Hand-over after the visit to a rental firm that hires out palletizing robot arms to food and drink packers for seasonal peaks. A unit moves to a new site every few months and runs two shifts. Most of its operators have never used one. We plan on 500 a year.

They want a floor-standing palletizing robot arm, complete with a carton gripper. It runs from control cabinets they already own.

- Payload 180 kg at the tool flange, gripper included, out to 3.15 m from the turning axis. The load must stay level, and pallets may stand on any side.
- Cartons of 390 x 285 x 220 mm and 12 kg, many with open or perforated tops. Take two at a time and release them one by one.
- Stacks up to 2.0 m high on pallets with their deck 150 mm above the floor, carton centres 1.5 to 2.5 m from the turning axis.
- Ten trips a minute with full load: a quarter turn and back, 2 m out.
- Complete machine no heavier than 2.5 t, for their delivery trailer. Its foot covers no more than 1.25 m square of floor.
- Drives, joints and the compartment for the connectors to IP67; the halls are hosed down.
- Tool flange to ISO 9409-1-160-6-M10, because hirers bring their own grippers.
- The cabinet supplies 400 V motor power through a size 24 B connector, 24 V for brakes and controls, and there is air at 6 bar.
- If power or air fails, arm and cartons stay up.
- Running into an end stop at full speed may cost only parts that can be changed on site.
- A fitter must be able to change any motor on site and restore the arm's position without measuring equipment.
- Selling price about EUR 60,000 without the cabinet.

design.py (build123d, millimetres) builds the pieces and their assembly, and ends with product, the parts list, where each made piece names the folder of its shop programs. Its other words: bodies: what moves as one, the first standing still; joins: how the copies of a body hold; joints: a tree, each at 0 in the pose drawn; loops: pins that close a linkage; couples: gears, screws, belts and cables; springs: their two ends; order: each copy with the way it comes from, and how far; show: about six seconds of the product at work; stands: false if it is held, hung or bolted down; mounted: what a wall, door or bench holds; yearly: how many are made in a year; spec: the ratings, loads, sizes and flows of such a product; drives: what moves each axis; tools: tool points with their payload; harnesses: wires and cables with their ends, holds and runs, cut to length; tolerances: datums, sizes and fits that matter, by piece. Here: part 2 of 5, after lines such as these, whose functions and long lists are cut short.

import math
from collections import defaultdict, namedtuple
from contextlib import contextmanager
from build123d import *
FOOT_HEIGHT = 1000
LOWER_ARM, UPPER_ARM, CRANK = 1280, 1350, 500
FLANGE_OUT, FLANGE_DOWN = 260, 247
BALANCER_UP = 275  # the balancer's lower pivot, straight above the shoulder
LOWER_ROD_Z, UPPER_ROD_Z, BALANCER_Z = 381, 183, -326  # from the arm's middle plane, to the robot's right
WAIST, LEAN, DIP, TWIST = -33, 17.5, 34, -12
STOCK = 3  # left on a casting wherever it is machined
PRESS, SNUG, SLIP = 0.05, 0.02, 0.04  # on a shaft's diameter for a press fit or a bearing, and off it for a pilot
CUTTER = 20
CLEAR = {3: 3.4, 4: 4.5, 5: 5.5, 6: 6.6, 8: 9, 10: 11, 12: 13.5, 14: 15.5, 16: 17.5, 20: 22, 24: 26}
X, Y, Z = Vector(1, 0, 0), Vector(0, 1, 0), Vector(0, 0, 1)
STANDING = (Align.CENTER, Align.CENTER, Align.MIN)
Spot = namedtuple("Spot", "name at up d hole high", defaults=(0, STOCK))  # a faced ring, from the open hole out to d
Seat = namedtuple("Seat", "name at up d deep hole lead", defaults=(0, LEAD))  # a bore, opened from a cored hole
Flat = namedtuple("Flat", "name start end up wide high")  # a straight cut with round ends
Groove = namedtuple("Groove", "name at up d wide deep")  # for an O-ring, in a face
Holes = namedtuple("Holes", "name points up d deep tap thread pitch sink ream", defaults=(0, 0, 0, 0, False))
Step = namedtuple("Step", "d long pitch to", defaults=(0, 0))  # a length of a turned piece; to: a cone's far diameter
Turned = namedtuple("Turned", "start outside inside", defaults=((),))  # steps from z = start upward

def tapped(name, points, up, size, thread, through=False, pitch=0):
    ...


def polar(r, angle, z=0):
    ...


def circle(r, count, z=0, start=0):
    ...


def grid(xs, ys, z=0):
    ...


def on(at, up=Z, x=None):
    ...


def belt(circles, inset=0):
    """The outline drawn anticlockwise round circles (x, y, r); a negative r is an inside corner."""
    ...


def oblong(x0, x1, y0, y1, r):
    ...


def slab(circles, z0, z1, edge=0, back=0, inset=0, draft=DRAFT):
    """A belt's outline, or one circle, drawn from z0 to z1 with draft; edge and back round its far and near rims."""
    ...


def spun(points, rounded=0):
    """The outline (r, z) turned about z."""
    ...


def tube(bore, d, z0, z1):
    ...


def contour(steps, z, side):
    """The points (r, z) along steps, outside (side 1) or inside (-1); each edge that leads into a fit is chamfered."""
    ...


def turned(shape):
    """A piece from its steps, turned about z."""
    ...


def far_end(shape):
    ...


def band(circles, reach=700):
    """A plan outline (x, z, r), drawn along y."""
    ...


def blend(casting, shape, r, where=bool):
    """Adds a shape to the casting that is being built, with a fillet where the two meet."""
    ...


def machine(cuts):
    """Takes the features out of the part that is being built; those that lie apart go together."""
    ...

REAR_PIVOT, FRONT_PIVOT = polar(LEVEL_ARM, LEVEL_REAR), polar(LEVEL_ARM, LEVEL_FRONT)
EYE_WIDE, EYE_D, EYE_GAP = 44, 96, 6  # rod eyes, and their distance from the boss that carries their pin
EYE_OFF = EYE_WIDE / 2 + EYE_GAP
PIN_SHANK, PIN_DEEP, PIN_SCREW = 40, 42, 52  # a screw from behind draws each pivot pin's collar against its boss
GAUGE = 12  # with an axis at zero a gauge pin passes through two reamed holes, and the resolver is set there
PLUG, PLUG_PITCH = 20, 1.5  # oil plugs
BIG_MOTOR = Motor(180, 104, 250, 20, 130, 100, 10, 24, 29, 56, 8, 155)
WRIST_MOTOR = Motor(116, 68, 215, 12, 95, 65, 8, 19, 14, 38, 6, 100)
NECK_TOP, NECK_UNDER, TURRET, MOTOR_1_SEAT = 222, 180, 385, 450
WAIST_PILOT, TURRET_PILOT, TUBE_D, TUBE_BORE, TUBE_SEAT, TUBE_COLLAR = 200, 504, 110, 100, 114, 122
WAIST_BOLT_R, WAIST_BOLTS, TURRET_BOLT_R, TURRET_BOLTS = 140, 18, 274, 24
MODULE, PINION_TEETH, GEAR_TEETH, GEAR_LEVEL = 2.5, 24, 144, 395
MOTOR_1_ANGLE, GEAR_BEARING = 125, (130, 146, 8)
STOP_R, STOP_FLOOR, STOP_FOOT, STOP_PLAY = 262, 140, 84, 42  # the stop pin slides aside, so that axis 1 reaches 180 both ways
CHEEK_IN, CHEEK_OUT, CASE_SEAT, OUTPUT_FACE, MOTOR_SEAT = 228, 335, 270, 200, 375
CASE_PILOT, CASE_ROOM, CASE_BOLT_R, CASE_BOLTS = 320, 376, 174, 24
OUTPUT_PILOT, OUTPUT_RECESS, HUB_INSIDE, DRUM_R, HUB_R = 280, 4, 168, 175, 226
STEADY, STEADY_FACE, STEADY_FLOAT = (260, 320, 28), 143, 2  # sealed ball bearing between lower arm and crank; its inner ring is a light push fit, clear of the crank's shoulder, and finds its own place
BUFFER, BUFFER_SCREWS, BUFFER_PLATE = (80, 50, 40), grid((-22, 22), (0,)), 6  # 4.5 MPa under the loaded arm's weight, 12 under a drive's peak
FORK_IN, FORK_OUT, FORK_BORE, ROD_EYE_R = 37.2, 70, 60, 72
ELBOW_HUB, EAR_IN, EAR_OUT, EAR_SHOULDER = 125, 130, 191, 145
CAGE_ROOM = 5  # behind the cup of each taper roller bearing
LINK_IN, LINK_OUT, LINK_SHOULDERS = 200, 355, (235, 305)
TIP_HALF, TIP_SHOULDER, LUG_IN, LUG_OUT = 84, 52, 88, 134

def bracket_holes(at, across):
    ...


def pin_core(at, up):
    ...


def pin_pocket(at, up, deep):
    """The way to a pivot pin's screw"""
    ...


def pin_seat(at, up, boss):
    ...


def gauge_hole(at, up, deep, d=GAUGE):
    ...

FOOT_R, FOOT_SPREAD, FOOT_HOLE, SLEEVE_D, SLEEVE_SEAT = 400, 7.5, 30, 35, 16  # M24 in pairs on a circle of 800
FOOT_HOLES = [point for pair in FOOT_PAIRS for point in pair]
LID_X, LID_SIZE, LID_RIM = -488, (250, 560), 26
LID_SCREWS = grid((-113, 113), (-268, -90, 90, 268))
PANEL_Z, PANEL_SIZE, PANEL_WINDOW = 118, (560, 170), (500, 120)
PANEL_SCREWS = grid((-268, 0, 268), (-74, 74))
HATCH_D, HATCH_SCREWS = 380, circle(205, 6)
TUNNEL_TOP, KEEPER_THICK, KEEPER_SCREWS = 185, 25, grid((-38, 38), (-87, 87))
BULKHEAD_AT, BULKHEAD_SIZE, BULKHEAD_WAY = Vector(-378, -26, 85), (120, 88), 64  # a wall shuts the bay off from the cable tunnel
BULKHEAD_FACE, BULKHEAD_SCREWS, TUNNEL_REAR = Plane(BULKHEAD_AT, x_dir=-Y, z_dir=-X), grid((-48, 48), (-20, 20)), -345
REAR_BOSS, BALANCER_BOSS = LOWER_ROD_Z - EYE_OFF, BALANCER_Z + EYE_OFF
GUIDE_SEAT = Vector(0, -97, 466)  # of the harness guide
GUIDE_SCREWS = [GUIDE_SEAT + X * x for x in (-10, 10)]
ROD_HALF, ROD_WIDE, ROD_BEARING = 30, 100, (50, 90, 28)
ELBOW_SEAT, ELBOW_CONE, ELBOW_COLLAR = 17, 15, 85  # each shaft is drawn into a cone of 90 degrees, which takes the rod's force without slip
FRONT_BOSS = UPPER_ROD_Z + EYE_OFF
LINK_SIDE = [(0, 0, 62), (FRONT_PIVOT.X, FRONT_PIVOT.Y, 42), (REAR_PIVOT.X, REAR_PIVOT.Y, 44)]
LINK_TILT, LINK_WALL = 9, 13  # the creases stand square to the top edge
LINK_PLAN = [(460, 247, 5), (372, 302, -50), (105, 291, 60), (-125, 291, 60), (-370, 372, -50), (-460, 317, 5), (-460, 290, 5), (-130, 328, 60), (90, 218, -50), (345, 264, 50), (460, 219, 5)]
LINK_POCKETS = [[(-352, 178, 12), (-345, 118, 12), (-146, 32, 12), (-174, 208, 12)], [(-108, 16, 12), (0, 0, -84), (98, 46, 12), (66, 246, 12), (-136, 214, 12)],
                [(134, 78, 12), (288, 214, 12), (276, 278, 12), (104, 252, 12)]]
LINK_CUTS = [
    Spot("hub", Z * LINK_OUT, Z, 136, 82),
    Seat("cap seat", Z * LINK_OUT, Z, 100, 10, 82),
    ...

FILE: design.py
def link_skin():
    plan = Rot(0, 0, LINK_TILT) * band(LINK_PLAN)
    with BuildPart() as skin:
        add(slab(LINK_SIDE, FRONT_BOSS, LINK_OUT + 10))
        add(plan, mode=Mode.INTERSECT)
        outer = [f for f in skin.faces() if f.normal_at().Z > 0.5]
        fillet([e for e in skin.edges() if sum(e in f.edges() for f in outer) == 1], 9)
        for pocket in LINK_POCKETS:
            add(slab(pocket, LINK_IN, LINK_OUT + 10) & (Pos(0, 0, -LINK_WALL - 3) * plan), mode=Mode.SUBTRACT)
        for pocket in LINK_POCKETS[::2]:
            add(slab(pocket, LINK_IN, LINK_OUT + 10, inset=2) & (plan - Pos(0, 0, -3) * plan), mode=Mode.SUBTRACT)
        add(slab([(-52, 178, 19), (12, 188, 19)], LINK_OUT - 2, LINK_OUT - 11, 3, draft=10), mode=Mode.SUBTRACT)
        blend(skin, slab([(0, 0, 68)], LINK_IN - STOCK, LINK_OUT + STOCK), 6)
        blend(skin, slab([(REAR_PIVOT.X, REAR_PIVOT.Y, 37)], REAR_BOSS - 45, REAR_BOSS + STOCK), 12)
        blend(skin, slab([(FRONT_PIVOT.X, FRONT_PIVOT.Y, 50)], FRONT_BOSS - STOCK, FRONT_BOSS + 52, 10), 3)
        add([pin_core(REAR_PIVOT + Z * REAR_BOSS, Z), pin_pocket(REAR_PIVOT + Z * REAR_BOSS, Z, 80), pin_core(FRONT_PIVOT + Z * FRONT_BOSS, -Z)], mode=Mode.SUBTRACT)
    return skin.part


def link_cores():
    return [tube(0, 82, LINK_IN - 45, LINK_OUT + 45)]


def make_link():
    with BuildPart() as link:
        add(link_skin())
        add(link_cores(), mode=Mode.SUBTRACT)
        machine(LINK_CUTS)
    return link.part


# ---------------------------------------------------------------- wrist housing: from the wrist pivot
SPINDLE = Plane((FLANGE_OUT, 0, 0), x_dir=X, z_dir=Y)  # axis 4
spindle = SPINDLE.from_local_coords
HORN_BOSS = UPPER_ROD_Z - EYE_OFF
MOTOR_4_SEAT, WRIST_UNDER, WRIST_OUTPUT = -117, -176, -215  # heights from the pivot
WRIST_PILOT, WRIST_BOLT_R, WRIST_BOLTS, STAY_R = 160, 87.5, 8, 122
HORN = [(FRONT_PIVOT.X, FRONT_PIVOT.Y, 46), (150, -20, 30), (165, -130, 30), (278, -118, 42)]
WRIST_LUG = [(0, 0, 54), (175, -128, 30), (235, -128, 30), (190, -50, 25), (105, 50, -45)]
HORN_RECESS = [(322, 175, 12), (285, 175, 12), (185, -15, 12), (185, -108, 12), (268, -108, 12)]
WRIST_CUP = [(0, WRIST_UNDER - STOCK), (101, WRIST_UNDER - STOCK), (102, -164), (110, -158), (109, -105), (92, -105), (86, MOTOR_4_SEAT + STOCK), (0, MOTOR_4_SEAT + STOCK)]
HORN_IN, HORN_OUT = 104, 142
HORN_SCREWS = [Vector(322, 135, HORN_IN), Vector(335, 195, HORN_IN)]
HORN_CLIP = Vector(303, -85, HORN_OUT)
WRIST_PLUG = spindle((114, 0, -131))
WRIST_TAB, WRIST_GAUGE = oblong(FLANGE_OUT - 34, FLANGE_OUT + 34, -238, -130, 10), Vector(FLANGE_OUT, -229, 120)
LUG_SCREW = Vector(0, 54, 103)
WRIST_CUTS = [
    *(cut for side in (1, -1) for cut in (
        Spot("lug", Z * side * LUG_OUT, Z * side, 100, FORK_BORE - 2 * STOCK),
        Seat("cap seat", Z * side * LUG_OUT, Z * side, 80, 14, FORK_BORE - 2 * STOCK),
        Seat("shaft seat", Z * side * (LUG_OUT - 14), Z * side, FORK_BORE, LUG_OUT - LUG_IN - 13, FORK_BORE - 2 * STOCK))),
    *pin_seat(FRONT_PIVOT + Z * HORN_BOSS, Z, 104),
    Spot("gearbox face", spindle((0, 0, WRIST_UNDER)), -Y, 206, WRIST_PILOT - 2 * STOCK),
    Seat("gearbox pilot", spindle((0, 0, WRIST_UNDER)), -Y, WRIST_PILOT, 33, WRIST_PILOT - 2 * STOCK),
    Spot("motor face", spindle((0, 0, MOTOR_4_SEAT)), Y, 160, 88),
    Seat("motor pilot", spindle((0, 0, MOTOR_4_SEAT)), Y, WRIST_MOTOR.pilot, 6, 88),
    Spot("plug face", WRIST_PLUG, X, 28, 0, 2),
    tapped("gearbox screws", [spindle(p) for p in circle(WRIST_BOLT_R, WRIST_BOLTS, WRIST_UNDER, 22.5)], -Y, 8, 19),
    tapped("motor screws", [spindle(p) for p in circle(WRIST_MOTOR.bolt_r, 4, MOTOR_4_SEAT, 45)], Y, 8, 15),
    Holes("stay pin", [spindle((-STAY_R, 0, -160))], -Y, 10 - SNUG, 24, ream=True),
    tapped("connector bracket", HORN_SCREWS, -Z, 8, 15),
    tapped("hose clip", [HORN_CLIP], Z, 6, 14),
    tapped("shaft's set screw", [LUG_SCREW], Y, 8, LUG_SCREW.Y - FORK_BORE / 2, True),
    gauge_hole(WRIST_GAUGE, Z, 18, GAUGE / 2),
    tapped("fill plug", [WRIST_PLUG], X, 10, 10, pitch=1)._replace(deep=72),
]


def wrist_skin():
    with BuildPart() as skin:
        add(slab(HORN, HORN_IN, HORN_OUT, 12, 5))
        add(slab(HORN_RECESS, HORN_OUT + 2, HORN_OUT - 8, 4, draft=20), mode=Mode.SUBTRACT)
        blend(skin, slab([(FRONT_PIVOT.X, FRONT_PIVOT.Y, 50)], HORN_IN - 3, HORN_BOSS + STOCK, back=8), 12)
        for side in (1, -1):
            blend(skin, slab(WRIST_LUG, side * LUG_IN, side * (LUG_OUT - 8), 10), 12)
            blend(skin, slab([(0, 0, 48)], side * (LUG_OUT - 26), side * (LUG_OUT + STOCK)), 6)
        add(slab([(120, -100, 12), (140, -146, 14), (190, -146, 14), (175, -112, 12)], -LUG_IN - 8, LUG_IN + 8, draft=0))  # the floor between the lugs
        add(SPINDLE * spun(WRIST_CUP, 2))
        add(slab(WRIST_TAB, HORN_IN + 0.5, WRIST_GAUGE.Z, 4))  # reaches down beside the turning disc
        blend(skin, on(WRIST_PLUG, X) * slab([(0, 0, 12)], -12, 2, 1, draft=5), 3)
        add([SPINDLE * spun([(0, -90), (93, -90), *WRIST_CUP[-2:]]), pin_core(FRONT_PIVOT + Z * HORN_BOSS, Z), pin_pocket(FRONT_PIVOT + Z * HORN_BOSS, Z, 60)], mode=Mode.SUBTRACT)
    return skin.part


def wrist_cores():
    gearbox = spun([(0, -220), (WRIST_PILOT / 2 - STOCK, -220), (WRIST_PILOT / 2 - STOCK, WRIST_UNDER + 35), (44, WRIST_UNDER + 35), (44, -90), (0, -90)])
    return [SPINDLE * gearbox, tube(0, FORK_BORE - 2 * STOCK, -180, 180)]


def make_wrist_housing():
    with BuildPart() as housing:
        add(wrist_skin())
        add(wrist_cores(), mode=Mode.SUBTRACT)
        machine(WRIST_CUTS)
    return housing.part


# ---------------------------------------------------------------- turned pieces
JOURNAL = [Step(45, 14.4), Step(35 - SNUG, 19.5), Step(27.7, 3), Step(30, 9, 1.5)]  # carries a rod eye, with 0.6 of end play; the nut clamps the inner ring
COLLAR, THRUST, SUPPORT = 3.6, 2, 3
PIVOT_PIN = Turned(-PIN_DEEP, [Step(PIN_SHANK + PRESS, PIN_DEEP), Step(60, COLLAR), *JOURNAL])
PIVOT_PIN_HOLES = [tapped("pivot pin screw", [Z * -PIN_DEEP], -Z, 8, 20)]
ELBOW_STEPS = [Step(36, 44, 2), Step(33, 4), Step(ELBOW_COLLAR - 2 * ELBOW_CONE, ELBOW_CONE, to=ELBOW_COLLAR), Step(ELBOW_COLLAR, EAR_SHOULDER - CAGE_ROOM - ELBOW_HUB),
               Step(70 + SNUG, 39), Step(62, 4), Step(65, 14, 2)]  # screwed in with 1500 N m
LINK_SHAFT = Turned(62, [*ELBOW_STEPS, Step(60 - SNUG, 40), Step(59, 64), Step(60 - SNUG, 23), Step(52, 4), Step(55, 13, 2)])  # the cones slide on, so that the nut can set them
BALANCER_SHAFT = Turned(62, [*ELBOW_STEPS, Step(62, COLLAR - BALANCER_BOSS - 197), *JOURNAL])
SHAFT_KEY, KEY_PLAY, SHAFT_SPANNER, DRIVE_LONG = 32, 0.2, 55, 32  # hexagons for a key to ISO 2936 and a deep socket to ISO 691: 275 and 170 MPa on their edges
LINK_END = far_end(LINK_SHAFT)
KEY_HOLE = [Holes("hexagon socket", [Z * LINK_END], Z, SHAFT_KEY, DRIVE_LONG + 4)]
SPANNER_FLATS = [Flat("spanner flat", at - Z.cross(at), at + Z.cross(at), Z, CUTTER, DRIVE_LONG) for at in circle((SHAFT_SPANNER + CUTTER) / 2, 6, COLLAR - BALANCER_BOSS - DRIVE_LONG)]
ELBOW_RING = Turned(0, [Step(85, 14)], [Step(70.1, 14)])
LINK_RING = Turned(0, [Step(80, 12), Step(71, 3)], [Step(60.1, 15)])
GEAR_SPACER = Turned(0, [Step(138, 9.3)], [Step(GEAR_BEARING[0] + 0.2, 9.3)])
LUG_SEAT, WRIST_SPAN = LUG_OUT - 14, TIP_SHOULDER + 20
WRIST_SHAFT = Turned(-LUG_SEAT - 11, [Step(45, 11, 1.5), Step(42.7, 3), Step(50 - SNUG, LUG_SEAT + WRIST_SPAN - 3), Step(FORK_BORE + PRESS, LUG_SEAT - WRIST_SPAN), Step(70, 5)])  # slides through both cones
WRIST_SLEEVE = Turned(WRIST_SPAN, [Step(FORK_BORE - SLIP, LUG_SEAT - WRIST_SPAN)], [Step(50.1, LUG_SEAT - WRIST_SPAN)])
FORK_SPAN, FORK_HEAD = FORK_OUT - ROD_BEARING[2] / 2, 8
FORK_PIN = Turned(1 - FORK_OUT, [Step(ROD_BEARING[0] + SNUG, FORK_SPAN + ROD_BEARING[2] - 1), Step(FORK_BORE + PRESS, FORK_SPAN), Step(78, FORK_HEAD)])
FORK_PIN_HOLES = [tapped("cover screw", [Z * (1 - FORK_OUT)], -Z, 8, 20)]
FORK_SLEEVE = Turned(FORK_OUT - FORK_SPAN, [Step(FORK_BORE - SLIP, FORK_SPAN)], [Step(ROD_BEARING[0] + 0.1, FORK_SPAN)])
FORK_THRUST_WASHER = Turned(ROD_HALF - 5, [Step(ROD_BEARING[1] + PRESS, 5), Step(116, 4), Step(116, 3, to=104)], [Step(FORK_BORE + 0.5, 12)])  # 0.2 clear of the fork's thrust face
FORK_COVER = Turned(0, [Step(78, FORK_HEAD)])
FORK_COVER_HOLES = [Holes("cover screw", [Z * FORK_HEAD], Z, CLEAR[8], FORK_HEAD + 1, sink=17.9)]
PAD_THICK = 17
GUIDE_SLEEVE = Turned(-PAD_THICK, [Step(SLEEVE_D + PRESS, PAD_THICK - 2), Step(SLEEVE_D + PRESS, 2, to=SLEEVE_D - 0.3), Step(SLEEVE_D - 0.3, 14)], [Step(CLEAR[24], PAD_THICK + 14)])
TUBE_O_RING, TUBE_GROOVE = (109, 3), Step(TUBE_SEAT - 4.8, 4)  # the tube is pressed into the gearbox from below, and the base traps its collar
CABLE_TUBE = Turned(NECK_TOP - 11, [Step(TUBE_COLLAR, 6), Step(TUBE_SEAT + PRESS, 42), TUBE_GROOVE, Step(TUBE_SEAT + PRESS, 7), Step(TUBE_D - 1, 160), Step(TUBE_D, 28)], [Step(TUBE_BORE, 247, to=TUBE_BORE)])
STOP_NECK = 40  # 390 MPa under the peak torque of axis 1. In a crash the pin bends at 150 kN, before its keeper gives, takes up 9 kJ, and is renewed
STOP_PIN = Turned(0, [Step(STOP_FOOT, TUNNEL_TOP - STOP_FLOOR - 2), Step(STOP_NECK, 29), Step(STOP_NECK, 42, to=34), Step(34, 30)])

CAN_D, CAN_BORE, CAN_TOP, CAN_END, ROD_D = 202, 190, 52, 760, 70  # the balancer, measured down from the elbow
STUB_D, STUB_END, SPIGOT_D, SPIGOT_END, LEVEL_TUBE = 45.6, 80, 34, 100, (42.4, 4)
CAN_HEAD = Turned(CAN_TOP, [Step(CAN_D - 12, 6, to=CAN_D), Step(CAN_D, 4), Step(CAN_BORE - 0.4, 6)], [Step(46, 16)])
SPRING_PILOTS = [Step(110, 12), Step(144, 14)]  # on piston and foot: each spring stands on its own step, with 1 of play, 4 clear of the bore
INNER_SEAT, OUTER_SEAT = SPRING_PILOTS[0].long, sum(step.long for step in SPRING_PILOTS)
CAN_FOOT = Turned(CAN_END - 38 - OUTER_SEAT, [*SPRING_PILOTS, Step(CAN_BORE - 0.4, 28), Step(CAN_D, 10)], [Step(77, OUTER_SEAT - 8), Step(75, 42), Step(ROD_D + 1, 4)])
CAN_TUBE = CAN_TOP + 10, CAN_END - 10
CAN_PINS = circle(CAN_D / 2, 6, CAN_END - 25, 30)
CAN_PIN_HOLES = [Holes("cross pin", [at], Vector(at.X, at.Y).normalized(), 10 - SNUG, 26, ream=True) for at in CAN_PINS]
ROD_START, PISTON_SEAT, PISTON_THICK, ROD_END, ROD_BORE = 56, 863, 46, 925, 30  # from the lower pivot
PISTON_ROD = Turned(ROD_START, [Step(ROD_D, PISTON_SEAT - ROD_START), Step(62 - SLIP, PISTON_THICK + 1.5), Step(57, 3), Step(60, 11.5, 2)], [Step(ROD_BORE, ROD_END - ROD_START, to=ROD_BORE)])
ROD_HOLES = [Holes("air way past the piston", [X * (ROD_D / 2) + Z * (PISTON_SEAT - 30)], X, 20, ROD_D + 1), tapped("eye", [Z * ROD_START], -Z, 36, 48, pitch=2),
             Holes("room for the top eye's spigot", [Z * ROD_END], Z, SPIGOT_D + 4, 26)]
PISTON = Turned(PISTON_SEAT, [*SPRING_PILOTS, Step(186, 8), Step(178 + 0.1, 12)], [Step(62, PISTON_THICK)])
PISTON_RING = Turned(PISTON_SEAT + PISTON_THICK - 12, [Step(CAN_BORE - 0.5, 12)], [Step(178, 12)])
Spring = namedtuple("Spring", "wire d coils free seat")
OUTER_SPRING, INNER_SPRING = Spring(18, 182, 12, 700, OUTER_SEAT), Spring(14, 140, 14.5, 650, INNER_SEAT)  # 33 N/mm together: 12 kN and 3300 N m at 85 degrees; ends ground, greased
SPRINGS = {"Inner spring": INNER_SPRING, "Outer spring": OUTER_SPRING}
SPRING_GRADE = "54SiCr6, 1600 MPa"  # shot peened
BALANCER_LONG = (polar(LOWER_ARM, 90 - LEAN) - Y * BALANCER_UP).length


def spring_ends(spring):
    return BALANCER_LONG - PISTON.start - spring.seat, CAN_FOOT.start + spring.seat


def fitted_length(spring):
    top, bottom = spring_ends(spring)
    return bottom - top


def lathe_piece(shape, cuts=()):
    with BuildPart() as piece:
        add(turned(shape))
        machine(cuts)
    return piece.part


def make_pivot_pin():
    return lathe_piece(PIVOT_PIN, PIVOT_PIN_HOLES)


def make_link_shaft():
    with BuildPart() as shaft:
        add(turned(LINK_SHAFT))
        machine(KEY_HOLE)
        add(hexagon(SHAFT_KEY + KEY_PLAY, LINK_END - DRIVE_LONG, LINK_END), mode=Mode.SUBTRACT)
    return shaft.part


def make_balancer_shaft():
    return lathe_piece(BALANCER_SHAFT, SPANNER_FLATS)


def make_elbow_ring():
    return lathe_piece(ELBOW_RING)


def make_link_ring():
    return lathe_piece(LINK_RING)


def make_gear_spacer():
    return lathe_piece(GEAR_SPACER)


def make_wrist_shaft():
    return lathe_piece(WRIST_SHAFT)


def make_wrist_sleeve():
    return lathe_piece(WRIST_SLEEVE)


def make_fork_pin():
    return lathe_piece(FORK_PIN, FORK_PIN_HOLES)


def make_fork_sleeve():
    return lathe_piece(FORK_SLEEVE)


def make_fork_thrust_washer():
    return lathe_piece(FORK_THRUST_WASHER)


def make_fork_cover():
    return lathe_piece(FORK_COVER, FORK_COVER_HOLES)


def make_guide_sleeve():
    return lathe_piece(GUIDE_SLEEVE)


def make_cable_tube():
    return lathe_piece(CABLE_TUBE)


def make_stop_pin():
    return lathe_piece(STOP_PIN)


def make_balancer_head():
    return lathe_piece(CAN_HEAD)


def make_balancer_foot():
    return lathe_piece(CAN_FOOT, CAN_PIN_HOLES)


def make_piston_rod():
    return lathe_piece(PISTON_ROD, ROD_HOLES)


def make_piston():
    return lathe_piece(PISTON)


def make_piston_ring():
    return lathe_piece(PISTON_RING)


def make_balancer_tube():
    with BuildPart() as can:
        add(tube(CAN_BORE, CAN_D, *CAN_TUBE))
        machine(CAN_PIN_HOLES)
    return can.part


def make_spring(spring):
    return tube(spring.d - 2 * spring.wire, spring.d, 0, fitted_length(spring))


def make_levelling_tube(between):
    return tube(LEVEL_TUBE[0] - 2 * LEVEL_TUBE[1], LEVEL_TUBE[0], STUB_END, between - STUB_END)


NEEDLE, EYE_STOCK = (35, 55, 20), 1.5
EYE_CUTS = [*(Spot("side face", Z * (side * EYE_WIDE / 2), Z * side, EYE_D, 44, EYE_STOCK) for side in (1, -1)),
            Seat("bore", Z * (EYE_WIDE / 2), Z, 49, EYE_WIDE + 1, 40, 0), Seat("bearing seat", Z * (EYE_WIDE / 2), Z, NEEDLE[1] - SNUG, (EYE_WIDE + NEEDLE[2]) / 2, 49),
            Seat("seal seat", Z * (-EYE_WIDE / 2), -Z, NEEDLE[1], 6, 49)]
# One forging, its stub turned in two ways. The plug is welded into a tube, or into the balancer's head with a fillet of 7 from inside (12 MPa a stroke).
# The thread goes into the piston rod, against its shoulder with 400 N m and thread locker (10 MPa a stroke in the relief)
STUB_START, STUB_FORGED, STUB_TIP = 52, 48, 3.5
EYE_PLUG = Turned(STUB_START, [Step(STUB_D, STUB_END - STUB_START - 3), Step(STUB_D, 3, to=SPIGOT_D), Step(SPIGOT_D, SPIGOT_END - STUB_END)])
EYE_THREAD = Turned(STUB_START, [Step(STUB_D, ROD_START - STUB_START), Step(33, 4), Step(36, SPIGOT_END - ROD_START - 4, 2)])


def eye_forging():
    with BuildPart() as eye:
        r, half = EYE_D / 2, EYE_WIDE / 2 + EYE_STOCK
        add(spun([(20, 0), (23, -half), (r - 2.2, -half), (r, 0), (r - 2.2, half), (23, half)]))  # 5 degrees of draft from the dies' parting
        fillet([edge for edge in eye.edges().filter_by(GeomType.CIRCLE) if abs(edge.radius - r + 2.2) < 0.1], 4)
        spigot = SPIGOT_D / 2 + 2.5
        add(Plane.YZ * spun([(0, 36), (16, 36), (17.5, 49), (STUB_FORGED / 2, 54), (STUB_FORGED / 2, STUB_END - 2), (spigot, STUB_END + 1),
                             (spigot, SPIGOT_END - 3), (0, SPIGOT_END + STUB_TIP)]))
    return eye.part


def make_rod_eye(stub):
    with BuildPart() as eye:
        add(eye_forging())
        add(Plane.YZ * (tube(0, EYE_D, STUB_START, SPIGOT_END + 10) - turned(stub)), mode=Mode.SUBTRACT)
        machine(EYE_CUTS)
    return eye.part


DISC_THICK, DISC_PILOT, TOOL_SCREWS, TOOL_DOWEL, DISC_SCREWS = FLANGE_DOWN + WRIST_OUTPUT, 23, circle(80, 6, 0, 30), polar(80, 0), circle(34, 6)
TURNING_DISC = Turned(0, [Step(200, 12), Step(196, DISC_THICK - 16), Step(150, 7)])
DISC_O_RING, DRAIN_O_RING, WRIST_DRAIN = (115, 3), (30, 3), 20  # axis 4 drains through its carrier's bore and a plug in the disc, reached through the swivel
DISC_SEATS = [Seat("tool pilot", Z * 0, -Z, 100, DISC_PILOT), Seat("gearbox pilot", Z * (DISC_THICK + 3), Z, 130, 3, lead=0.5),
              *(Groove("O-ring groove", Z * DISC_THICK, Z, sum(ring), 4, 2.4) for ring in (DISC_O_RING, DRAIN_O_RING))]
DISC_HOLES = [Holes("gearbox screws", [p + Z * DISC_PILOT for p in DISC_SCREWS], -Z, CLEAR[14], 10), tapped("tool screws", TOOL_SCREWS, -Z, 10, DISC_THICK + 3, True),
              Holes("tool dowel", [TOOL_DOWEL], -Z, 10, 12, ream=True), gauge_hole((0, -TURNING_DISC.outside[1].d / 2, FLANGE_DOWN + WRIST_GAUGE.Y), -Y, 9, GAUGE / 2),
              tapped("drain plug", [Z * DISC_PILOT], -Z, 10, DISC_THICK - DISC_PILOT, True, 1)]


def make_turning_disc():
    return lathe_piece(TURNING_DISC, DISC_SEATS + DISC_HOLES)


# Both gears are case hardened 0.5 deep to 60 HRC, and their seats ground after. The ramp's peak, with the reducer's loss, presses 620 MPa on the flanks,
# and up to 1070 with the dynamic and face factors of full speed, where they bear 1500.
BACKLASH, GEAR_WIDE = 0.12, 19.5
PINION_TIP, GEAR_TIP = MODULE * (PINION_TEETH + 2), MODULE * (GEAR_TEETH + 2)
PINION = Turned(0, [Step(PINION_TIP, 28, to=PINION_TIP)], [Step(BIG_MOTOR.shaft, 28)])
CENTRE_GEAR = Turned(0, [Step(GEAR_TIP, GEAR_WIDE, to=GEAR_TIP)], [Step(130, GEAR_WIDE)])
GEAR_SCREWS, GEAR_WINDOWS = circle(75, 8), (60, circle(126, 8, 0, 22.5))
GEAR_HOLES = [Holes("hub screws", [p + Z * GEAR_WIDE for p in GEAR_SCREWS], Z, CLEAR[6], 21)]
KEYWAY = BIG_MOTOR.shaft / 2 + 3.3  # DIN 6885


def spur_gear(count, blank):
    """Involute teeth of 20 degrees on a turned blank."""
    pitch_r, wide = MODULE * count / 2, blank.outside[0].long
    base_r, root_r = pitch_r * math.cos(math.radians(20)), pitch_r - 1.25 * MODULE

    def involute(r):
        angle = math.acos(min(1, base_r / r))
        return math.tan(angle) - angle

    def flank(r, tooth, side):
        return polar(r, 360 * tooth / count + side * math.degrees((math.pi * MODULE / 2 - BACKLASH) / (2 * pitch_r) + involute(pitch_r) - involute(r)))

    radii, edges = (max(base_r, root_r + 0.5), pitch_r, pitch_r + MODULE), []
    for k in range(count):
        rising, falling = ([flank(r, k, side) for r in radii] for side in (-1, 1))
        root = [falling[0], flank(root_r, k, 1), flank(root_r, k + 1, -1), flank(radii[0], k + 1, -1)]
        edges += [Edge.make_three_point_arc(*rising), Edge.make_line(rising[2], falling[2]), Edge.make_three_point_arc(*falling[::-1]), *map(Edge.make_line, root, root[1:])]
    with BuildPart() as gear:
        extrude(Face(Wire(edges)), amount=wide, dir=Z)
        add(spun([(0, 0), *contour(blank.inside, 0, -1), (0, wide)]), mode=Mode.SUBTRACT)
    return gear.part


def make_pinion():
    with BuildPart() as pinion:
        add(spur_gear(PINION_TEETH, PINION))
        Box(KEYWAY, BIG_MOTOR.key, 60, align=(Align.MIN, Align.CENTER, Align.CENTER), mode=Mode.SUBTRACT)
    return pinion.part


def make_centre_gear():
    with BuildPart() as gear:
        add(spur_gear(GEAR_TEETH, CENTRE_GEAR))
        add([Pos(at) * tube(0, GEAR_WINDOWS[0], 0, GEAR_WIDE) for at in GEAR_WINDOWS[1]], mode=Mode.SUBTRACT)
        machine(GEAR_HOLES)
    return gear.part


# ---------------------------------------------------------------- plates: flat on z = 0
def plate(size, thick, corner=0, holes=(), cuts=()):
    """A rectangle or a disc; holes (d, points) are cut with the outline."""
    with BuildPart() as piece:
        with BuildSketch():
            if len(size) == 1:
                Circle(size[0] / 2)
            elif corner:
                RectangleRounded(*size, corner)
            else:
                Rectangle(*size)
            for d, points in holes:
                with Locations(*points):
                    RectangleRounded(*d, mode=Mode.SUBTRACT) if isinstance(d, tuple) else Circle(d / 2, mode=Mode.SUBTRACT)
        extrude(amount=thick)
        machine(cuts)
    return piece.part


def gusset(long, high, land, thick, cuts=()):
    with BuildPart() as piece:
        with BuildSketch():
            Polygon((0, 0), (long, 0), (long, land), (land, high), (0, high), align=None)
        extrude(amount=thick)
        machine(cuts)
    return piece.part


MIDDLE = [Vector(0, 0)]
COLUMN, COLUMN_WALL, FLOOR_PLATE, FLOOR_THICK, TOP_THICK = 780, 10, 1100, 20, 25
COLUMN_HIGH = FOOT_HEIGHT - FLOOR_THICK - TOP_THICK - PAD_THICK
ANCHORS = [p for p in grid((-490, 0, 490), (-490, 0, 490)) if p.length]
TOP_HOLES = [tapped("foot bolts", [p + Z * TOP_THICK for p in FOOT_HOLES], Z, 24, TOP_THICK, True)]
WALL_BRACKET = Vector(0, -70, COLUMN_WALL)
WALL_HOLES = [tapped("cable bracket", bracket_holes(WALL_BRACKET, X), Z, 6, COLUMN_WALL, True)]
PAD_PITCH = (FOOT_HOLES[1] - FOOT_HOLES[0]).length
PAD_HOLES = [Holes("guide sleeve seat", [Vector(-PAD_PITCH / 2, 0, PAD_THICK)], Z, SLEEVE_D, PAD_THICK + 2, ream=True)]
PAD_FACE = Flat("robot's seat", (-86, 0, PAD_THICK), (86, 0, PAD_THICK), Z, 106, STOCK)  # all four in one cut after welding, flat within 0.2
SHEET, PANEL_THICK = 3, 4
GASKET, SPACER, SPACER_D = 6, 4, 10  # foam on faces as cast, squeezed down to the spacers
POWER_AT, SIGNAL_AT, USER_AT, AIR_AT = Vector(-40, 0), Vector(130, 10), Vector(75, -25), Vector(75, 25)  # on the connector plate
BUTTONS, POWER_SCREWS = grid((-220, -180), (-22, 22)), grid((-65, 65), (-16, 16))  # bulkhead housing size 24 B: 130 x 32
GUARD_AT, GUARD_THICK, GUARD_SCREWS = Vector(-200, 0), 10, grid((-33, 33), (0,))
PANEL_HOLES = [tapped("power socket", [POWER_AT + p + Z * PANEL_THICK for p in POWER_SCREWS], Z, 4, PANEL_THICK, True),
               tapped("button guard", [GUARD_AT + p + Z * PANEL_THICK for p in GUARD_SCREWS], Z, 6, PANEL_THICK, True)]


def make_floor_plate():
    return plate((FLOOR_PLATE, FLOOR_PLATE), FLOOR_THICK, 30, [(26, ANCHORS), (500, MIDDLE)])


def make_pedestal_wall(cuts=WALL_HOLES):
    return plate((COLUMN - COLUMN_WALL, COLUMN_HIGH), COLUMN_WALL, cuts=cuts)


def make_pedestal_rib():
    return gusset(140, 240, 20, COLUMN_WALL)


def make_pedestal_top(cuts=TOP_HOLES):
    return plate((COLUMN + 20, COLUMN + 20), TOP_THICK, 12, [(460, MIDDLE)], cuts)


def make_foot_pad(cuts=(PAD_FACE, *PAD_HOLES)):
    return plate((210, 100), PAD_THICK + STOCK, 20, [(CLEAR[24], [X * (PAD_PITCH / 2)])], cuts)


GLIDE_D, GLIDE_THICK, GLIDE_SCREWS = HATCH_D - 20, 20, circle(80, 3)  # the harness's loop slides on this disc, and water runs off round it
GLIDE_HOLES = [tapped("screws", GLIDE_SCREWS, -Z, 6, GLIDE_THICK, True)]
WATER_HOLES = circle((HATCH_D + GLIDE_D) / 4, 6, 0, 30)
BARRIER_THREAD, BUNDLE = 40, 26


def make_bottom_plate():
    return plate((440,), SHEET, holes=[(CLEAR[6], HATCH_SCREWS + GLIDE_SCREWS), (8, WATER_HOLES)])


def make_glide_disc(cuts=GLIDE_HOLES):
    return plate((GLIDE_D,), GLIDE_THICK, cuts=cuts)


def make_bulkhead_plate():
    return plate(BULKHEAD_SIZE, PANEL_THICK, 8, [(CLEAR[6], BULKHEAD_SCREWS), (BARRIER_THREAD + 0.4, MIDDLE)])


def make_bulkhead_gasket():
    return plate(BULKHEAD_SIZE, GASKET, 8, [(SPACER_D, BULKHEAD_SCREWS), (BULKHEAD_WAY, MIDDLE)])


def make_bay_lid():
    return plate(LID_SIZE, SHEET, 12, [(CLEAR[6], LID_SCREWS)])


def make_lid_gasket():
    return plate(LID_SIZE, GASKET, 12, [(SPACER_D, LID_SCREWS), ((LID_SIZE[0] - 2 * LID_RIM, LID_SIZE[1] - 2 * LID_RIM, 14), MIDDLE)])


def make_connector_gasket():
    return plate(PANEL_SIZE, GASKET, 8, [(SPACER_D, PANEL_SCREWS), ((*PANEL_WINDOW, 15), MIDDLE)])

def make_connector_plate(cuts=PANEL_HOLES):
    return plate(PANEL_SIZE, PANEL_THICK, 8, [(CLEAR[6], PANEL_SCREWS), ((112, 36, 3), [POWER_AT]), (20.4, [SIGNAL_AT, USER_AT, AIR_AT]), (16.3, BUTTONS)], cuts)


def make_button_guard():
    """Each brake button lies 6.5 deep in a well that only a fingertip enters"""
    return plate((88, 88), GUARD_THICK, 8, [(22, [p - GUARD_AT for p in BUTTONS]), (7.5, GUARD_SCREWS)])


KEEPER_HOLES = [Holes("keeper screws", [p + Z * KEEPER_THICK for p in KEEPER_SCREWS], Z, CLEAR[16], KEEPER_THICK + 1)]


def make_stop_keeper(cuts=KEEPER_HOLES):
    return plate((112, 214), KEEPER_THICK, 12, [((STOP_NECK + 1, STOP_NECK + 1 + 2 * STOP_PLAY, STOP_NECK / 2), MIDDLE)], cuts)


def make_piston_washer():
    return plate((185,), SUPPORT, holes=[(62.4, MIDDLE)])


def make_support_washer():
    return plate((50,), SUPPORT, holes=[(30.4, MIDDLE)])


def make_eye_thrust_washer():
    return plate((68,), THRUST, holes=[(45.4, MIDDLE)])


def make_pinion_washer():
    return plate((32,), SUPPORT, holes=[(CLEAR[8], MIDDLE)])


STRIP, STRIP_THICK, STRIP_BEND, STRIP_HEEL, STRIP_LEG = 20, 6, 6, -28, 40  # cable brackets
SHORT_LEG, LONG_LEG, TIE_DOWN, TIE_SLOT, TIE_PITCH = 70, 100, 18, (6, 8), 16
STRIP_HOLES = [tapped("bracket screws", bracket_holes(Z * STRIP_THICK, X), Z, 6, STRIP_THICK, True)]
STRIP_CLEARANCE = [Holes("bracket screws", STRIP_HOLES[0].points, Z, CLEAR[6], STRIP_THICK + 1)]


def tie_slots():
    with BuildPart() as slots:
        with GridLocations(TIE_PITCH, 0, 2, 1):
            Box(*TIE_SLOT, STRIP_THICK, align=STANDING)
    return slots.part


def cable_bracket(high, cuts):
    with BuildPart() as bracket:
        with BuildSketch(Plane.XZ) as side:
            outer = STRIP_LEG + STRIP_THICK
            Polygon((STRIP_HEEL, 0), (outer, 0), (outer, high), (STRIP_LEG, high), (STRIP_LEG, STRIP_THICK), (STRIP_HEEL, STRIP_THICK), align=None)
            fillet(side.vertices().sort_by_distance((outer, 0))[0], STRIP_BEND + STRIP_THICK)
            fillet(side.vertices().sort_by_distance((STRIP_LEG, STRIP_THICK))[0], STRIP_BEND)
        extrude(amount=STRIP / 2, both=True)
        add(on((STRIP_LEG, 0, high - TIE_DOWN), X, Z) * tie_slots(), mode=Mode.SUBTRACT)
        machine(cuts)
    return bracket.part


def make_cable_bracket():
    return cable_bracket(SHORT_LEG, STRIP_CLEARANCE)


def make_arm_bracket():
    return cable_bracket(LONG_LEG, STRIP_HOLES)


# The harness guide hangs from the frame down through the cable tube, so that the bundle turns with the frame as far as the base
GUIDE_WIDE, GUIDE_OFF, GUIDE_LOW, GUIDE_TIES = 40, 30, 131, (440, 170)  # its web's distance from axis 1, and heights above the foot
LOOP_R = 156
GUIDE_LONG, GUIDE_FOOT, GUIDE_ARM = GUIDE_SEAT.Z + STRIP_THICK - GUIDE_LOW, 10 - GUIDE_SEAT.Y - GUIDE_OFF, LOOP_R + 18 - GUIDE_OFF
GUIDE_HOLES = [Holes("screws", [Vector(GUIDE_LONG, -p.X, -p.Y - GUIDE_OFF) for p in GUIDE_SCREWS], X, CLEAR[6], STRIP_THICK + 1)]


def make_harness_guide():
    """x up the web, z along foot and arm."""
    with BuildPart() as guide:
        with BuildSketch(Plane.XZ) as side:
            inner = GUIDE_LONG - STRIP_THICK
            Polygon((0, 0), (GUIDE_LONG, 0), (GUIDE_LONG, GUIDE_FOOT), (inner, GUIDE_FOOT), (inner, STRIP_THICK), (STRIP_THICK, STRIP_THICK), (STRIP_THICK, GUIDE_ARM), (0, GUIDE_ARM), align=None)
            fillet(side.vertices().group_by(Axis.Y)[1], STRIP_BEND)
            fillet(side.vertices().group_by(Axis.Y)[0], STRIP_BEND + STRIP_THICK)
        extrude(amount=GUIDE_WIDE / 2, both=True)
        fillet(guide.edges().filter_by(Axis.X).filter_by_position(Axis.Z, GUIDE_FOOT - 1, GUIDE_ARM + 1), STRIP_BEND)
        add([*(on(X * (z - GUIDE_LOW), Z, Y) * tie_slots() for z in GUIDE_TIES), on(Z * (LOOP_R - GUIDE_OFF), X, Z) * tie_slots()], mode=Mode.SUBTRACT)
        machine(GUIDE_HOLES)
    return guide.part


SERVICE_THICK, SERVICE_SCREWS = 4, grid((415, 490), (190,)) + grid((490,), (135,))  # from the wrist pivot


def make_service_bracket():
    with BuildPart() as bracket:
        with BuildSketch():
            add(belt([(495, 198, 10), (335, 195, 13), (322, 135, 13), (495, 132, 10)]))
            for d, points in ((CLEAR[8], HORN_SCREWS), (CLEAR[6], SERVICE_SCREWS)):
                with Locations(*((p.X, p.Y) for p in points)):
                    Circle(d / 2, mode=Mode.SUBTRACT)
        extrude(amount=SERVICE_THICK)
    return bracket.part


# ---------------------------------------------------------------- carton clamp: from the flange face, x forward, z up
SWIVEL_HIGH, DECK_THICK, BEAM, BEAM_TOP, BEAM_REAR, BEAM_FRONT, SLOT_DEEP = 45, 15, 40, -205, -215, 285, 12.2
BEAM_Y, BEAM_CORE, CLAMP_HALF, ZONE_Y = (-245, -55, 55, 245), 6.8, 265, 150
BEAM_UNDER, WEB_HIGH, WEB_X = BEAM_TOP - BEAM, -BEAM_TOP - SWIVEL_HIGH - DECK_THICK, (-152, 118)
JAW_THICK, JAW_WIDE, JAW_FACE, JAW_BOTTOM, FACING, FACING_HIGH = 10, 280, 178, -625, 3, 248
JAW_OPEN, JAW_SQUEEZE = 90, 10
JAW_ROWS = (-87, -25, 37, 99)
JAW_HOLES = [(16, grid((-31, 31), JAW_ROWS) + grid((-93, 93), [row + 8 for row in JAW_ROWS]))]
FACING_Z = JAW_BOTTOM + FACING_HIGH / 2
RAIL_X, RAIL_LONG, RAIL_HOLES, CARRIAGE_X, CARRIAGE_HIGH = 172, 220, (-90, -30, 30, 90), 126, 30
SLIDE_TOP, SLIDE_REAR = BEAM_UNDER - CARRIAGE_HIGH, 83
SLIDE_UNDER = SLIDE_TOP - JAW_THICK
CARRIAGE_SCREWS, RAIL_GRIP = grid((-25, 25), (-16, 16)), 9.5
BLOCK, BLOCK_THICK, BLOCK_SCREWS, BLOCK_X = (60, 48), 20, (-21, 21), 140
COUPLING_LONG, EDGE_STOCK = 50, 1  # a floating coupling joins each piston rod to its block, and yoke and blocks stand on milled edges
CYLINDER_X, CYLINDER_Z, CYLINDER_SCREWS = 26, SLIDE_UNDER - BLOCK[1] / 2, grid((-23.25, 23.25), (-23.25, 23.25))  # ISO 15552, bore 50
KNEE, KNEE_SCREWS, KNEE_Y = 90, (25, 80), (-62, 62)
VALVE_SCREWS, JUNCTION_SCREWS, CABLE_HOLE = grid((-180, -100), (-22,)), grid((25, 175), (-22,)), Vector(-110, 16)  # on the webs, about their middle


def edge_holes(name, xs, y, up, thick=DECK_THICK):
    return tapped(name, grid(xs, (y,), thick / 2), up, 6, 15)


WEB_HOLES = [edge_holes("deck screws", BEAM_Y, WEB_HIGH / 2, Y), edge_holes("beam screws", BEAM_Y, -WEB_HIGH / 2, -Y)]
YOKE_HIGH = 100
YOKE_HOLES = [edge_holes("beam screws", BEAM_Y, YOKE_HIGH / 2, Y)]
KNEE_HOLES = [edge_holes("upper screws", KNEE_SCREWS, 0, -Y), tapped("jaw screws", grid((0,), KNEE_SCREWS, DECK_THICK / 2), -X, 6, 15)]
BLOCK_HOLES = [edge_holes("slide screws", BLOCK_SCREWS, BLOCK[1] / 2, Y, BLOCK_THICK), tapped("piston rod", [Z * BLOCK_THICK], Z, 16, BLOCK_THICK, True, 1.5)]
BEAM_DOWN = [*(BEAM_REAR + x for x in KNEE_SCREWS), CYLINDER_X + DECK_THICK / 2]  # screws that go down through a beam; those at WEB_X go up
BEAM_HOLES = [*(Holes(name, grid(xs, (0,), side * BEAM / 2), Z * side, d, deep) for xs, side in ((BEAM_DOWN, 1), (WEB_X, -1))
                for name, d, deep in (("screws", CLEAR[6], BEAM), ("way for their heads", 11, 6))), tapped("fixed jaw screw", [X * BEAM_REAR], -X, 8, 17)]
DECK_MIDDLE = sum(WEB_X) / 2
SLIDE_MIDDLE = (SLIDE_REAR + JAW_FACE) / 2
FIXED_HIGH, MOVING_HIGH = BEAM_TOP - JAW_BOTTOM, SLIDE_UNDER - JAW_BOTTOM


def shifted(holes, *moves):
    return [(d, [p + move for p in points for move in moves]) for d, points in holes]


DECK_HOLES = [Holes("screws", points, Z, d, DECK_THICK + 1) for d, points in shifted([(CLEAR[6], grid(WEB_X, BEAM_Y)), (CLEAR[10], TOOL_SCREWS)], Vector(-DECK_MIDDLE, 0, DECK_THICK))]
HOSE_HOLE, GROMMET_HOLE = Vector(45, -215), 48


def make_clamp_deck(cuts=DECK_HOLES):
    holes = [(100.3, MIDDLE), (GROMMET_HOLE, [HOSE_HOLE])]
    return plate((WEB_X[1] - WEB_X[0] + 25, 2 * CLAMP_HALF), DECK_THICK, 5, shifted(holes, -X * DECK_MIDDLE), cuts)


def make_clamp_web(cuts=WEB_HOLES):
    return plate((2 * CLAMP_HALF, WEB_HIGH), DECK_THICK, 0, [(GROMMET_HOLE, [CABLE_HOLE])], cuts)


WEB_HOLES.append(Holes("valve and junction box screws", [p + Z * DECK_THICK for p in VALVE_SCREWS + JUNCTION_SCREWS], Z, CLEAR[6], DECK_THICK + 1))


def beam_outline():
    """Profile 40 x 40, slot 8."""
    half = [(20, 17), (20, 4), (15.5, 4), (15.5, 10), (12.3, 10), (BEAM / 2 - SLOT_DEEP, 5.5)]
    side = [(19.1, -19.1), *((x, -y) for x, y in half), *half[::-1]]
    return [Vector(x, y).rotate(Axis.Z, angle) for angle in (0, 90, 180, 270) for x, y in side]


def make_clamp_beam():
    with BuildPart() as piece:
        with BuildSketch(Plane.YZ.offset(BEAM_REAR)):
            Polygon(*beam_outline(), align=None)
            Circle(BEAM_CORE / 2, mode=Mode.SUBTRACT)
        extrude(amount=BEAM_FRONT - BEAM_REAR)
        machine(BEAM_HOLES)
    return piece.part


YOKE_BORES = grid((-ZONE_Y, ZONE_Y), (CYLINDER_Z - BEAM_UNDER + YOKE_HIGH / 2,))
YOKE_HOLES.append(Holes("cylinder screws", [at + p + Z * DECK_THICK for at in YOKE_BORES for p in CYLINDER_SCREWS], Z, CLEAR[8], DECK_THICK + 1))


def seating_edge(size, thick):
    return Flat("seating edge", *grid((-size[0] / 2, size[0] / 2), (size[1] / 2,), thick / 2), Y, thick + 10, EDGE_STOCK)


def seated_plate(size, thick, holes, cuts):
    with BuildPart() as piece:
        add(plate(size, thick, holes=holes))
        with Locations(Y * (size[1] / 2)):
            Box(size[0], EDGE_STOCK, thick, align=(Align.CENTER, Align.MIN, Align.MIN))
        machine(cuts)
    return piece.part


YOKE = (2 * CLAMP_HALF, YOKE_HIGH)
YOKE_EDGE, BLOCK_EDGE = seating_edge(YOKE, DECK_THICK), seating_edge(BLOCK, BLOCK_THICK)


def make_cylinder_yoke(cuts=(YOKE_EDGE, *YOKE_HOLES)):
    return seated_plate(YOKE, DECK_THICK, [(40.5, YOKE_BORES)], cuts)


def make_jaw_knee(cuts=KNEE_HOLES):
    return gusset(KNEE, KNEE, 16, DECK_THICK, cuts)


def make_rod_block(cuts=(BLOCK_EDGE, *BLOCK_HOLES)):
    return seated_plate(BLOCK, BLOCK_THICK, (), cuts)


def screw_holes(name, size, points):
    return Holes(name, [p + Z * JAW_THICK for p in points], Z, CLEAR[size], JAW_THICK + 1)


FIXED_HOLES = [screw_holes("beam screws", 8, grid(BEAM_Y, ((FIXED_HIGH - BEAM) / 2,))), screw_holes("knee screws", 6, grid(BEAM_Y, [FIXED_HIGH / 2 - BEAM - z for z in KNEE_SCREWS]))]
MOVING_HOLES = [screw_holes(name, size, grid(xs, [MOVING_HIGH / 2 - z for z in KNEE_SCREWS])) for name, size, xs in (("knee screws", 6, KNEE_Y), ("spare holes", 8, (-31, 31)))]
SLIDE_HOLES = [screw_holes("carriage screws", 5, [p + (CARRIAGE_X - SLIDE_MIDDLE, y - ZONE_Y) for y in BEAM_Y[2:] for p in CARRIAGE_SCREWS]),
               screw_holes("knee and block screws", 6, grid([JAW_FACE - x - SLIDE_MIDDLE for x in KNEE_SCREWS], KNEE_Y) + grid((BLOCK_X + BLOCK_THICK / 2 - SLIDE_MIDDLE,), BLOCK_SCREWS))]


def make_fixed_jaw(cuts=FIXED_HOLES):
    return plate((2 * ZONE_Y + JAW_WIDE, FIXED_HIGH), JAW_THICK, 5, shifted(JAW_HOLES, *grid((-ZONE_Y, ZONE_Y), ((FACING_HIGH - FIXED_HIGH) / 2,))), cuts)


def make_moving_jaw(cuts=MOVING_HOLES):
    return plate((JAW_WIDE, MOVING_HIGH), JAW_THICK, 5, shifted(JAW_HOLES, Y * ((FACING_HIGH - MOVING_HIGH) / 2)), cuts)


def make_jaw_slide(cuts=SLIDE_HOLES):
    return plate((JAW_FACE - SLIDE_REAR, 238), JAW_THICK, 3, cuts=cuts)


def make_jaw_facing():
    return plate((JAW_WIDE, FACING_HIGH), FACING, 5, JAW_HOLES)


# ---------------------------------------------------------------- bought: fasteners, bearings, seals
CAP_HEAD = {4: 7, 5: 8.5, 6: 10, 8: 13, 10: 16, 12: 18, 14: 21, 16: 24}
HEX_KEY = {4: 3, 5: 4, 6: 5, 8: 6, 10: 8, 12: 10, 14: 12, 16: 14}
ELBOW_BEARING, LINK_BEARING, WRIST_BEARING = (70, 110, 25), (60, 95, 23), (50, 80, 20)
LOCK_NUTS = {"KM6": (30, 1.5, 45, 7), "KM9": (45, 1.5, 65, 10), "KM11": (55, 2, 75, 11), "KM12": (60, 2, 80, 11), "KM13": (65, 2, 85, 12)}


def block(x0, x1, y0, y1, z0, z1, r=2):
    return slab(oblong(x0, x1, y0, y1, r), z0, z1, draft=0)


def hexagon(flats, z0, z1):
    with BuildPart() as part:
        with BuildSketch(Plane.XY.offset(z0)):
            RegularPolygon(flats / 2, 6, major_radius=False)
        extrude(amount=z1 - z0)
    return part.part


def solid(*shapes, less=()):
    with BuildPart() as part:
        for shape in shapes:
            add(shape)
        for shape in less:
            add(shape, mode=Mode.SUBTRACT)
    return part.part


def pegs(points, d, z0, z1):
    return [Pos(p) * tube(0, d, z0, z1) for p in points]


def make_cap_screw(d, long):
    head = CAP_HEAD[d] / 2
    return solid(spun([(0, -long), (d / 2 - 0.6, -long), (d / 2, 0.6 - long), (d / 2, 0), (head, 0), (head, 0.9 * d), (head - 0.1 * d, d), (0, d)]), less=[hexagon(HEX_KEY[d], 0.45 * d, d)])


def make_button_screw(long):
    return solid(spun([(0, -long), (2.4, -long), (3, 0.6 - long), (3, 0), (5.25, 0), (5.25, 0.5), (4.3, 2), (2.4, 3.3), (0, 3.3)]), less=[hexagon(4, 1, 4)])


def make_countersunk_screw():
    return solid(spun([(0, -25), (3.2, -25), (4, -24.2), (4, -4.95), (8.95, 0), (0, 0)]), less=[hexagon(5, -3.5, 0)])


def make_set_screw():
    return solid(spun([(0, -20), (3.4, -20), (4, -19.4), (4, 0), (0, 0)]), less=[hexagon(4, -5, 0)])


def make_foot_bolt():
    return solid(hexagon(36, 0, 15) & spun([(0, 0), (21, 0), (21, 13), (17.5, 15), (0, 15)]), tube(0, 24, -140, 0))


def make_nut(d, flats, thick):
    return solid(hexagon(flats, 0, thick), less=[tube(0, d, 0, thick)])


def make_lock_nut(name):
    d, _, outer, thick = LOCK_NUTS[name]
    ring = spun([(d / 2, 0), (outer / 2 - 3, 0), (outer / 2, 2), (outer / 2, thick), (d / 2, thick)])
    return solid(ring, less=[[Rot(0, 0, angle) * block(outer / 2 - 2.5, outer, -3, 3, 0, thick, 0.5) for angle in (0, 90, 180, 270)]])


def make_dowel(long):
    return spun([(0, 0), (4, 0), (5, 1), (5, long - 1), (4, long), (0, long)])


def make_stay_pin():
    return solid(make_dowel(110), less=[tube(0, 6, 0, 14)])


def make_o_ring(bore, cord):
    with BuildPart() as ring:
        Torus((bore + cord) / 2, cord / 2)
    return ring.part


def make_seal(bore, d, wide):
    section = [(0.93, 0), (1, 0.1), (1, 0.9), (0.93, 1), (0.72, 1), (0.72, 0.28), (0.35, 0.28), (0.35, 0.95), (0.2, 0.95), (0, 0.72), (0.18, 0.28), (0.2, 0)]
    return spun([((bore + a * (d - bore)) / 2, b * wide) for a, b in section])


def make_end_cap(d, high, crown=0):
    d += 0.3  # the rubber skin as it stands free
    top = [(0.32 * d, high), (0.3 * d, high + crown)] * (crown > 0)
    return spun([(d / 2 - 1.5, 0), (d / 2, 0), (d / 2, high - 1), (d / 2 - 1, high), *top, (0, high + crown), (0, high - 1.5), (d / 2 - 1.5, high - 1.5)])


def raceway(size, lean, side, z):
    bore, d, wide = size
    return (bore + d) / 4 + side * (d - bore) / 11 / math.cos(math.radians(lean)) + (z - wide / 2) * math.tan(math.radians(lean))


def make_outer_ring(size, lean=0):
    """With a lean, the cup of a taper roller bearing, its back on z = 0."""
    _, d, wide = size
    low, high = (raceway(size, lean, 1, z) + 0.03 for z in (0, 0.78 * wide))
    if lean:
        return spun([(low, 0), (d / 2 - 1, 0), (d / 2, 1), (d / 2, 0.78 * wide), (high, 0.78 * wide)])
    return spun([(low - 1, 0), (d / 2 - 0.5, 0), (d / 2, 0.5), (d / 2, wide - 0.2), (low - 1, wide - 0.2), (low - 1, 0.805 * wide), (low, 0.805 * wide), (low, 0.195 * wide), (low - 1, 0.195 * wide)])


def make_inner_ring(size, lean=0, rollers=18):
    bore, d, wide = size
    low, high = (raceway(size, lean, -1, z) + 0.2 for z in (0.1 * wide, 0.88 * wide))
    ring = spun([(bore / 2, 0), (low, 0), (low, 0.1 * wide), (high, 0.88 * wide), (high + 0.8, 0.88 * wide), (high + 0.8, wide), (bore / 2, wide)])
    roller = Pos((bore + d) / 4, 0, wide / 2) * Rot(0, lean, 0) * tube(0, 2 * (d - bore) / 11, -0.3 * wide, 0.3 * wide)
    return solid(ring, [Rot(0, 0, 360 * (k + 0.5) / rollers) * roller for k in range(rollers)])


def make_steady_ring(side):
    """The crank bearing's outer ring (1), or its inner ring with the balls (-1)."""
    bore, d, wide = STEADY
    pitch_r, ball = (bore + d) / 4, 16
    with BuildPart() as ring:
        add(tube(2 * pitch_r + 11, d, 0, wide) if side > 0 else tube(bore, 2 * pitch_r - 11, 0, wide))
        with Locations(Z * (wide / 2)):
            Torus(pitch_r, ball / 2 + (0.02 if side > 0 else -0.3), mode=Mode.SUBTRACT)
            if side < 0:
                with PolarLocations(pitch_r, 30, 6):
                    Sphere(ball / 2)
    return ring.part


def make_steady_seal():
    return tube(sum(STEADY[:2]) / 2 - 11, sum(STEADY[:2]) / 2 + 11, 0, 2)


def make_sealed_bearing(bore, d, wide):
    a, b = bore / 2 + (d - bore) / 7, d / 2 - (d - bore) / 7
    face = [(bore / 2, 0), (a, 0), (a, 0.8), (b, 0.8), (b, 0), (d / 2, 0)]
    return spun(face + [(r, wide - z) for r, z in reversed(face)])


def make_oil_plug():
    return solid(tube(0, PLUG, -14, 0), tube(0, 25, 0, 4), less=[hexagon(10, -3.5, 4)])


def make_drain_coupling():
    nipple = spun([(0, 8), (14, 8), (14, 14), (12, 16), (12, 26), (14, 28), (14, 33), (12.5, 34), (0, 34)])
    return solid(tube(0, PLUG, -14, 0), hexagon(27, 0, 8), nipple)


def make_wrist_oil_plug():
    return solid(tube(0, 10, -8, 0), tube(0, 14, 0, 3), less=[hexagon(5, -2, 3)])


def make_buffer():
    long, wide, high = BUFFER
    return solid(slab(oblong(-long / 2, long / 2, -wide / 2, wide / 2, 6), 0, high, 3), less=[pegs(BUFFER_SCREWS, CLEAR[6], 0, BUFFER_PLATE), pegs(BUFFER_SCREWS, 12, BUFFER_PLATE, high)])


# ---------------------------------------------------------------- bought: cycloidal reducers, z from the output face to the motor. Inside
Reducer = namedtuple("Reducer", "output ring seat flange bearing long lip crank_r crank pinion bore")
WAIST_REDUCER = Reducer(380, 410, 340, 24, 30, 154, 6, 128, 36, 170, GEAR_BEARING[1])
ARM_REDUCER = Reducer(OUTPUT_PILOT - SLIP, 304, 250, 22, 22, 112, 8, 76, 30, 44, 50)
WRIST_REDUCER = Reducer(130 - SLIP, 146, 118, 14, 12, 58, 5, 38, 14, 32, 36)
RING_UNDER, RING_R, RING_HOLES, TURRET_HEADS, CASE_FLANGE, WRIST_FLANGE = 288, 288, 311, 335, 38, 24
RING_PLAIN = (-180, 10)  # between these x the ring's sides are smooth, and its screws lie in counterbores
DRAIN_PLUG = on((0, 222, 55), Y)
WAIST_O_RING, ARM_O_RING, WRIST_O_RING = (514, 3), (325, 2), (156.8, 2)


def planet_top(size):
    return size.long + 2 + 0.45 * size.bearing


def post_places(size):
    return circle((size.seat + size.bore) / 4, 3)


def crank_places(size):
    return circle(size.crank_r, 3, 0, 60)


def face_groove(ring, z, way=1):
    return tube(ring[0] - ring[1] / 3, ring[0] + 7 * ring[1] / 3, z, z + way * 0.8 * ring[1])


def reducer_case(size, outside, less, more=()):
    pins = size.flange + size.bearing, size.long - size.bearing
    r, pin_r = size.ring / 2, size.ring / 2 - size.bearing / 5
    return solid(spun([(r, size.lip), *outside, (r, outside[-1][1]), (r, pins[1]), (pin_r, pins[1]), (pin_r, pins[0]), (r, pins[0])]), *more, less=less)


def make_waist_case():
    under, top, heads = RING_UNDER - NECK_TOP, TURRET - NECK_TOP, TURRET_HEADS - NECK_TOP
    outside = [(214, WAIST_REDUCER.lip), (220, 12), (224, under), (RING_R - 4, under), (RING_R, under + 4), (RING_R, top), (TURRET_PILOT / 2 - SLIP, top), (TURRET_PILOT / 2 - SLIP, top + 7), (244, top + 7), (244, top - 6)]
    pocket = slab([(TURRET_BOLT_R - 4, 0, 17), (RING_R + 20, 0, 24)], under - 1, heads, draft=0)
    drain = DRAIN_PLUG * solid(tube(0, 9, -30, 0), tube(0, 10, -12, 0), tube(0, 18, 0, 5))
    floor = WAIST_REDUCER.flange + WAIST_REDUCER.bearing
    gallery = tube(0, WAIST_REDUCER.ring, floor, floor + 8)  # gathers the oil under the pin ring
    sockets = [on(at, Vector(at.X, at.Y)) * tube(0, 14, -24, 1) for at in circle(RING_R, TURRET_BOLTS, RING_HOLES - NECK_TOP) if not RING_PLAIN[0] < at.X < RING_PLAIN[1]]  # for stops that narrow the range
    wells = [Pos(at) * tube(0, 19.5, under - 1, heads) if RING_PLAIN[0] < at.X < RING_PLAIN[1] else on(Vector(), Z, at) * pocket for at in circle(TURRET_BOLT_R, TURRET_BOLTS, 0, 7.5)]
    return reducer_case(WAIST_REDUCER, outside, [drain, gallery, sockets, wells, face_groove(WAIST_O_RING, top, -1),
                                                 pegs(circle(TURRET_BOLT_R, TURRET_BOLTS, 0, 7.5), CLEAR[12], under, top)], [block(212, 276, -19, 19, under - 33, under + 1, 4)])  # the lug meets the stop pin


def make_arm_case():
    seat, r = CASE_SEAT - OUTPUT_FACE, (CASE_PILOT - SLIP) / 2
    outside = [(r - 1, ARM_REDUCER.lip), (r, ARM_REDUCER.lip + 1), (r, seat), (185, seat), (185, seat + CASE_FLANGE), (r, seat + CASE_FLANGE), (r, ARM_REDUCER.long)]
    return reducer_case(ARM_REDUCER, outside, [pegs(circle(CASE_BOLT_R, CASE_BOLTS), CLEAR[12], seat, seat + CASE_FLANGE), face_groove(ARM_O_RING, seat)])


def make_wrist_case():
    seat, r = WRIST_UNDER - WRIST_OUTPUT, (WRIST_PILOT - SLIP) / 2
    outside = [(r, WRIST_REDUCER.lip), (r, seat - WRIST_FLANGE), (96, seat - WRIST_FLANGE), (96, seat), (r, seat), (r, WRIST_REDUCER.long - 1), (r - 1, WRIST_REDUCER.long)]
    return reducer_case(WRIST_REDUCER, outside, [pegs(circle(WRIST_BOLT_R, WRIST_BOLTS, 0, 22.5), CLEAR[8], seat - WRIST_FLANGE, seat), tube(WRIST_O_RING[0], 170, seat + 6.65, seat + 9.35)])
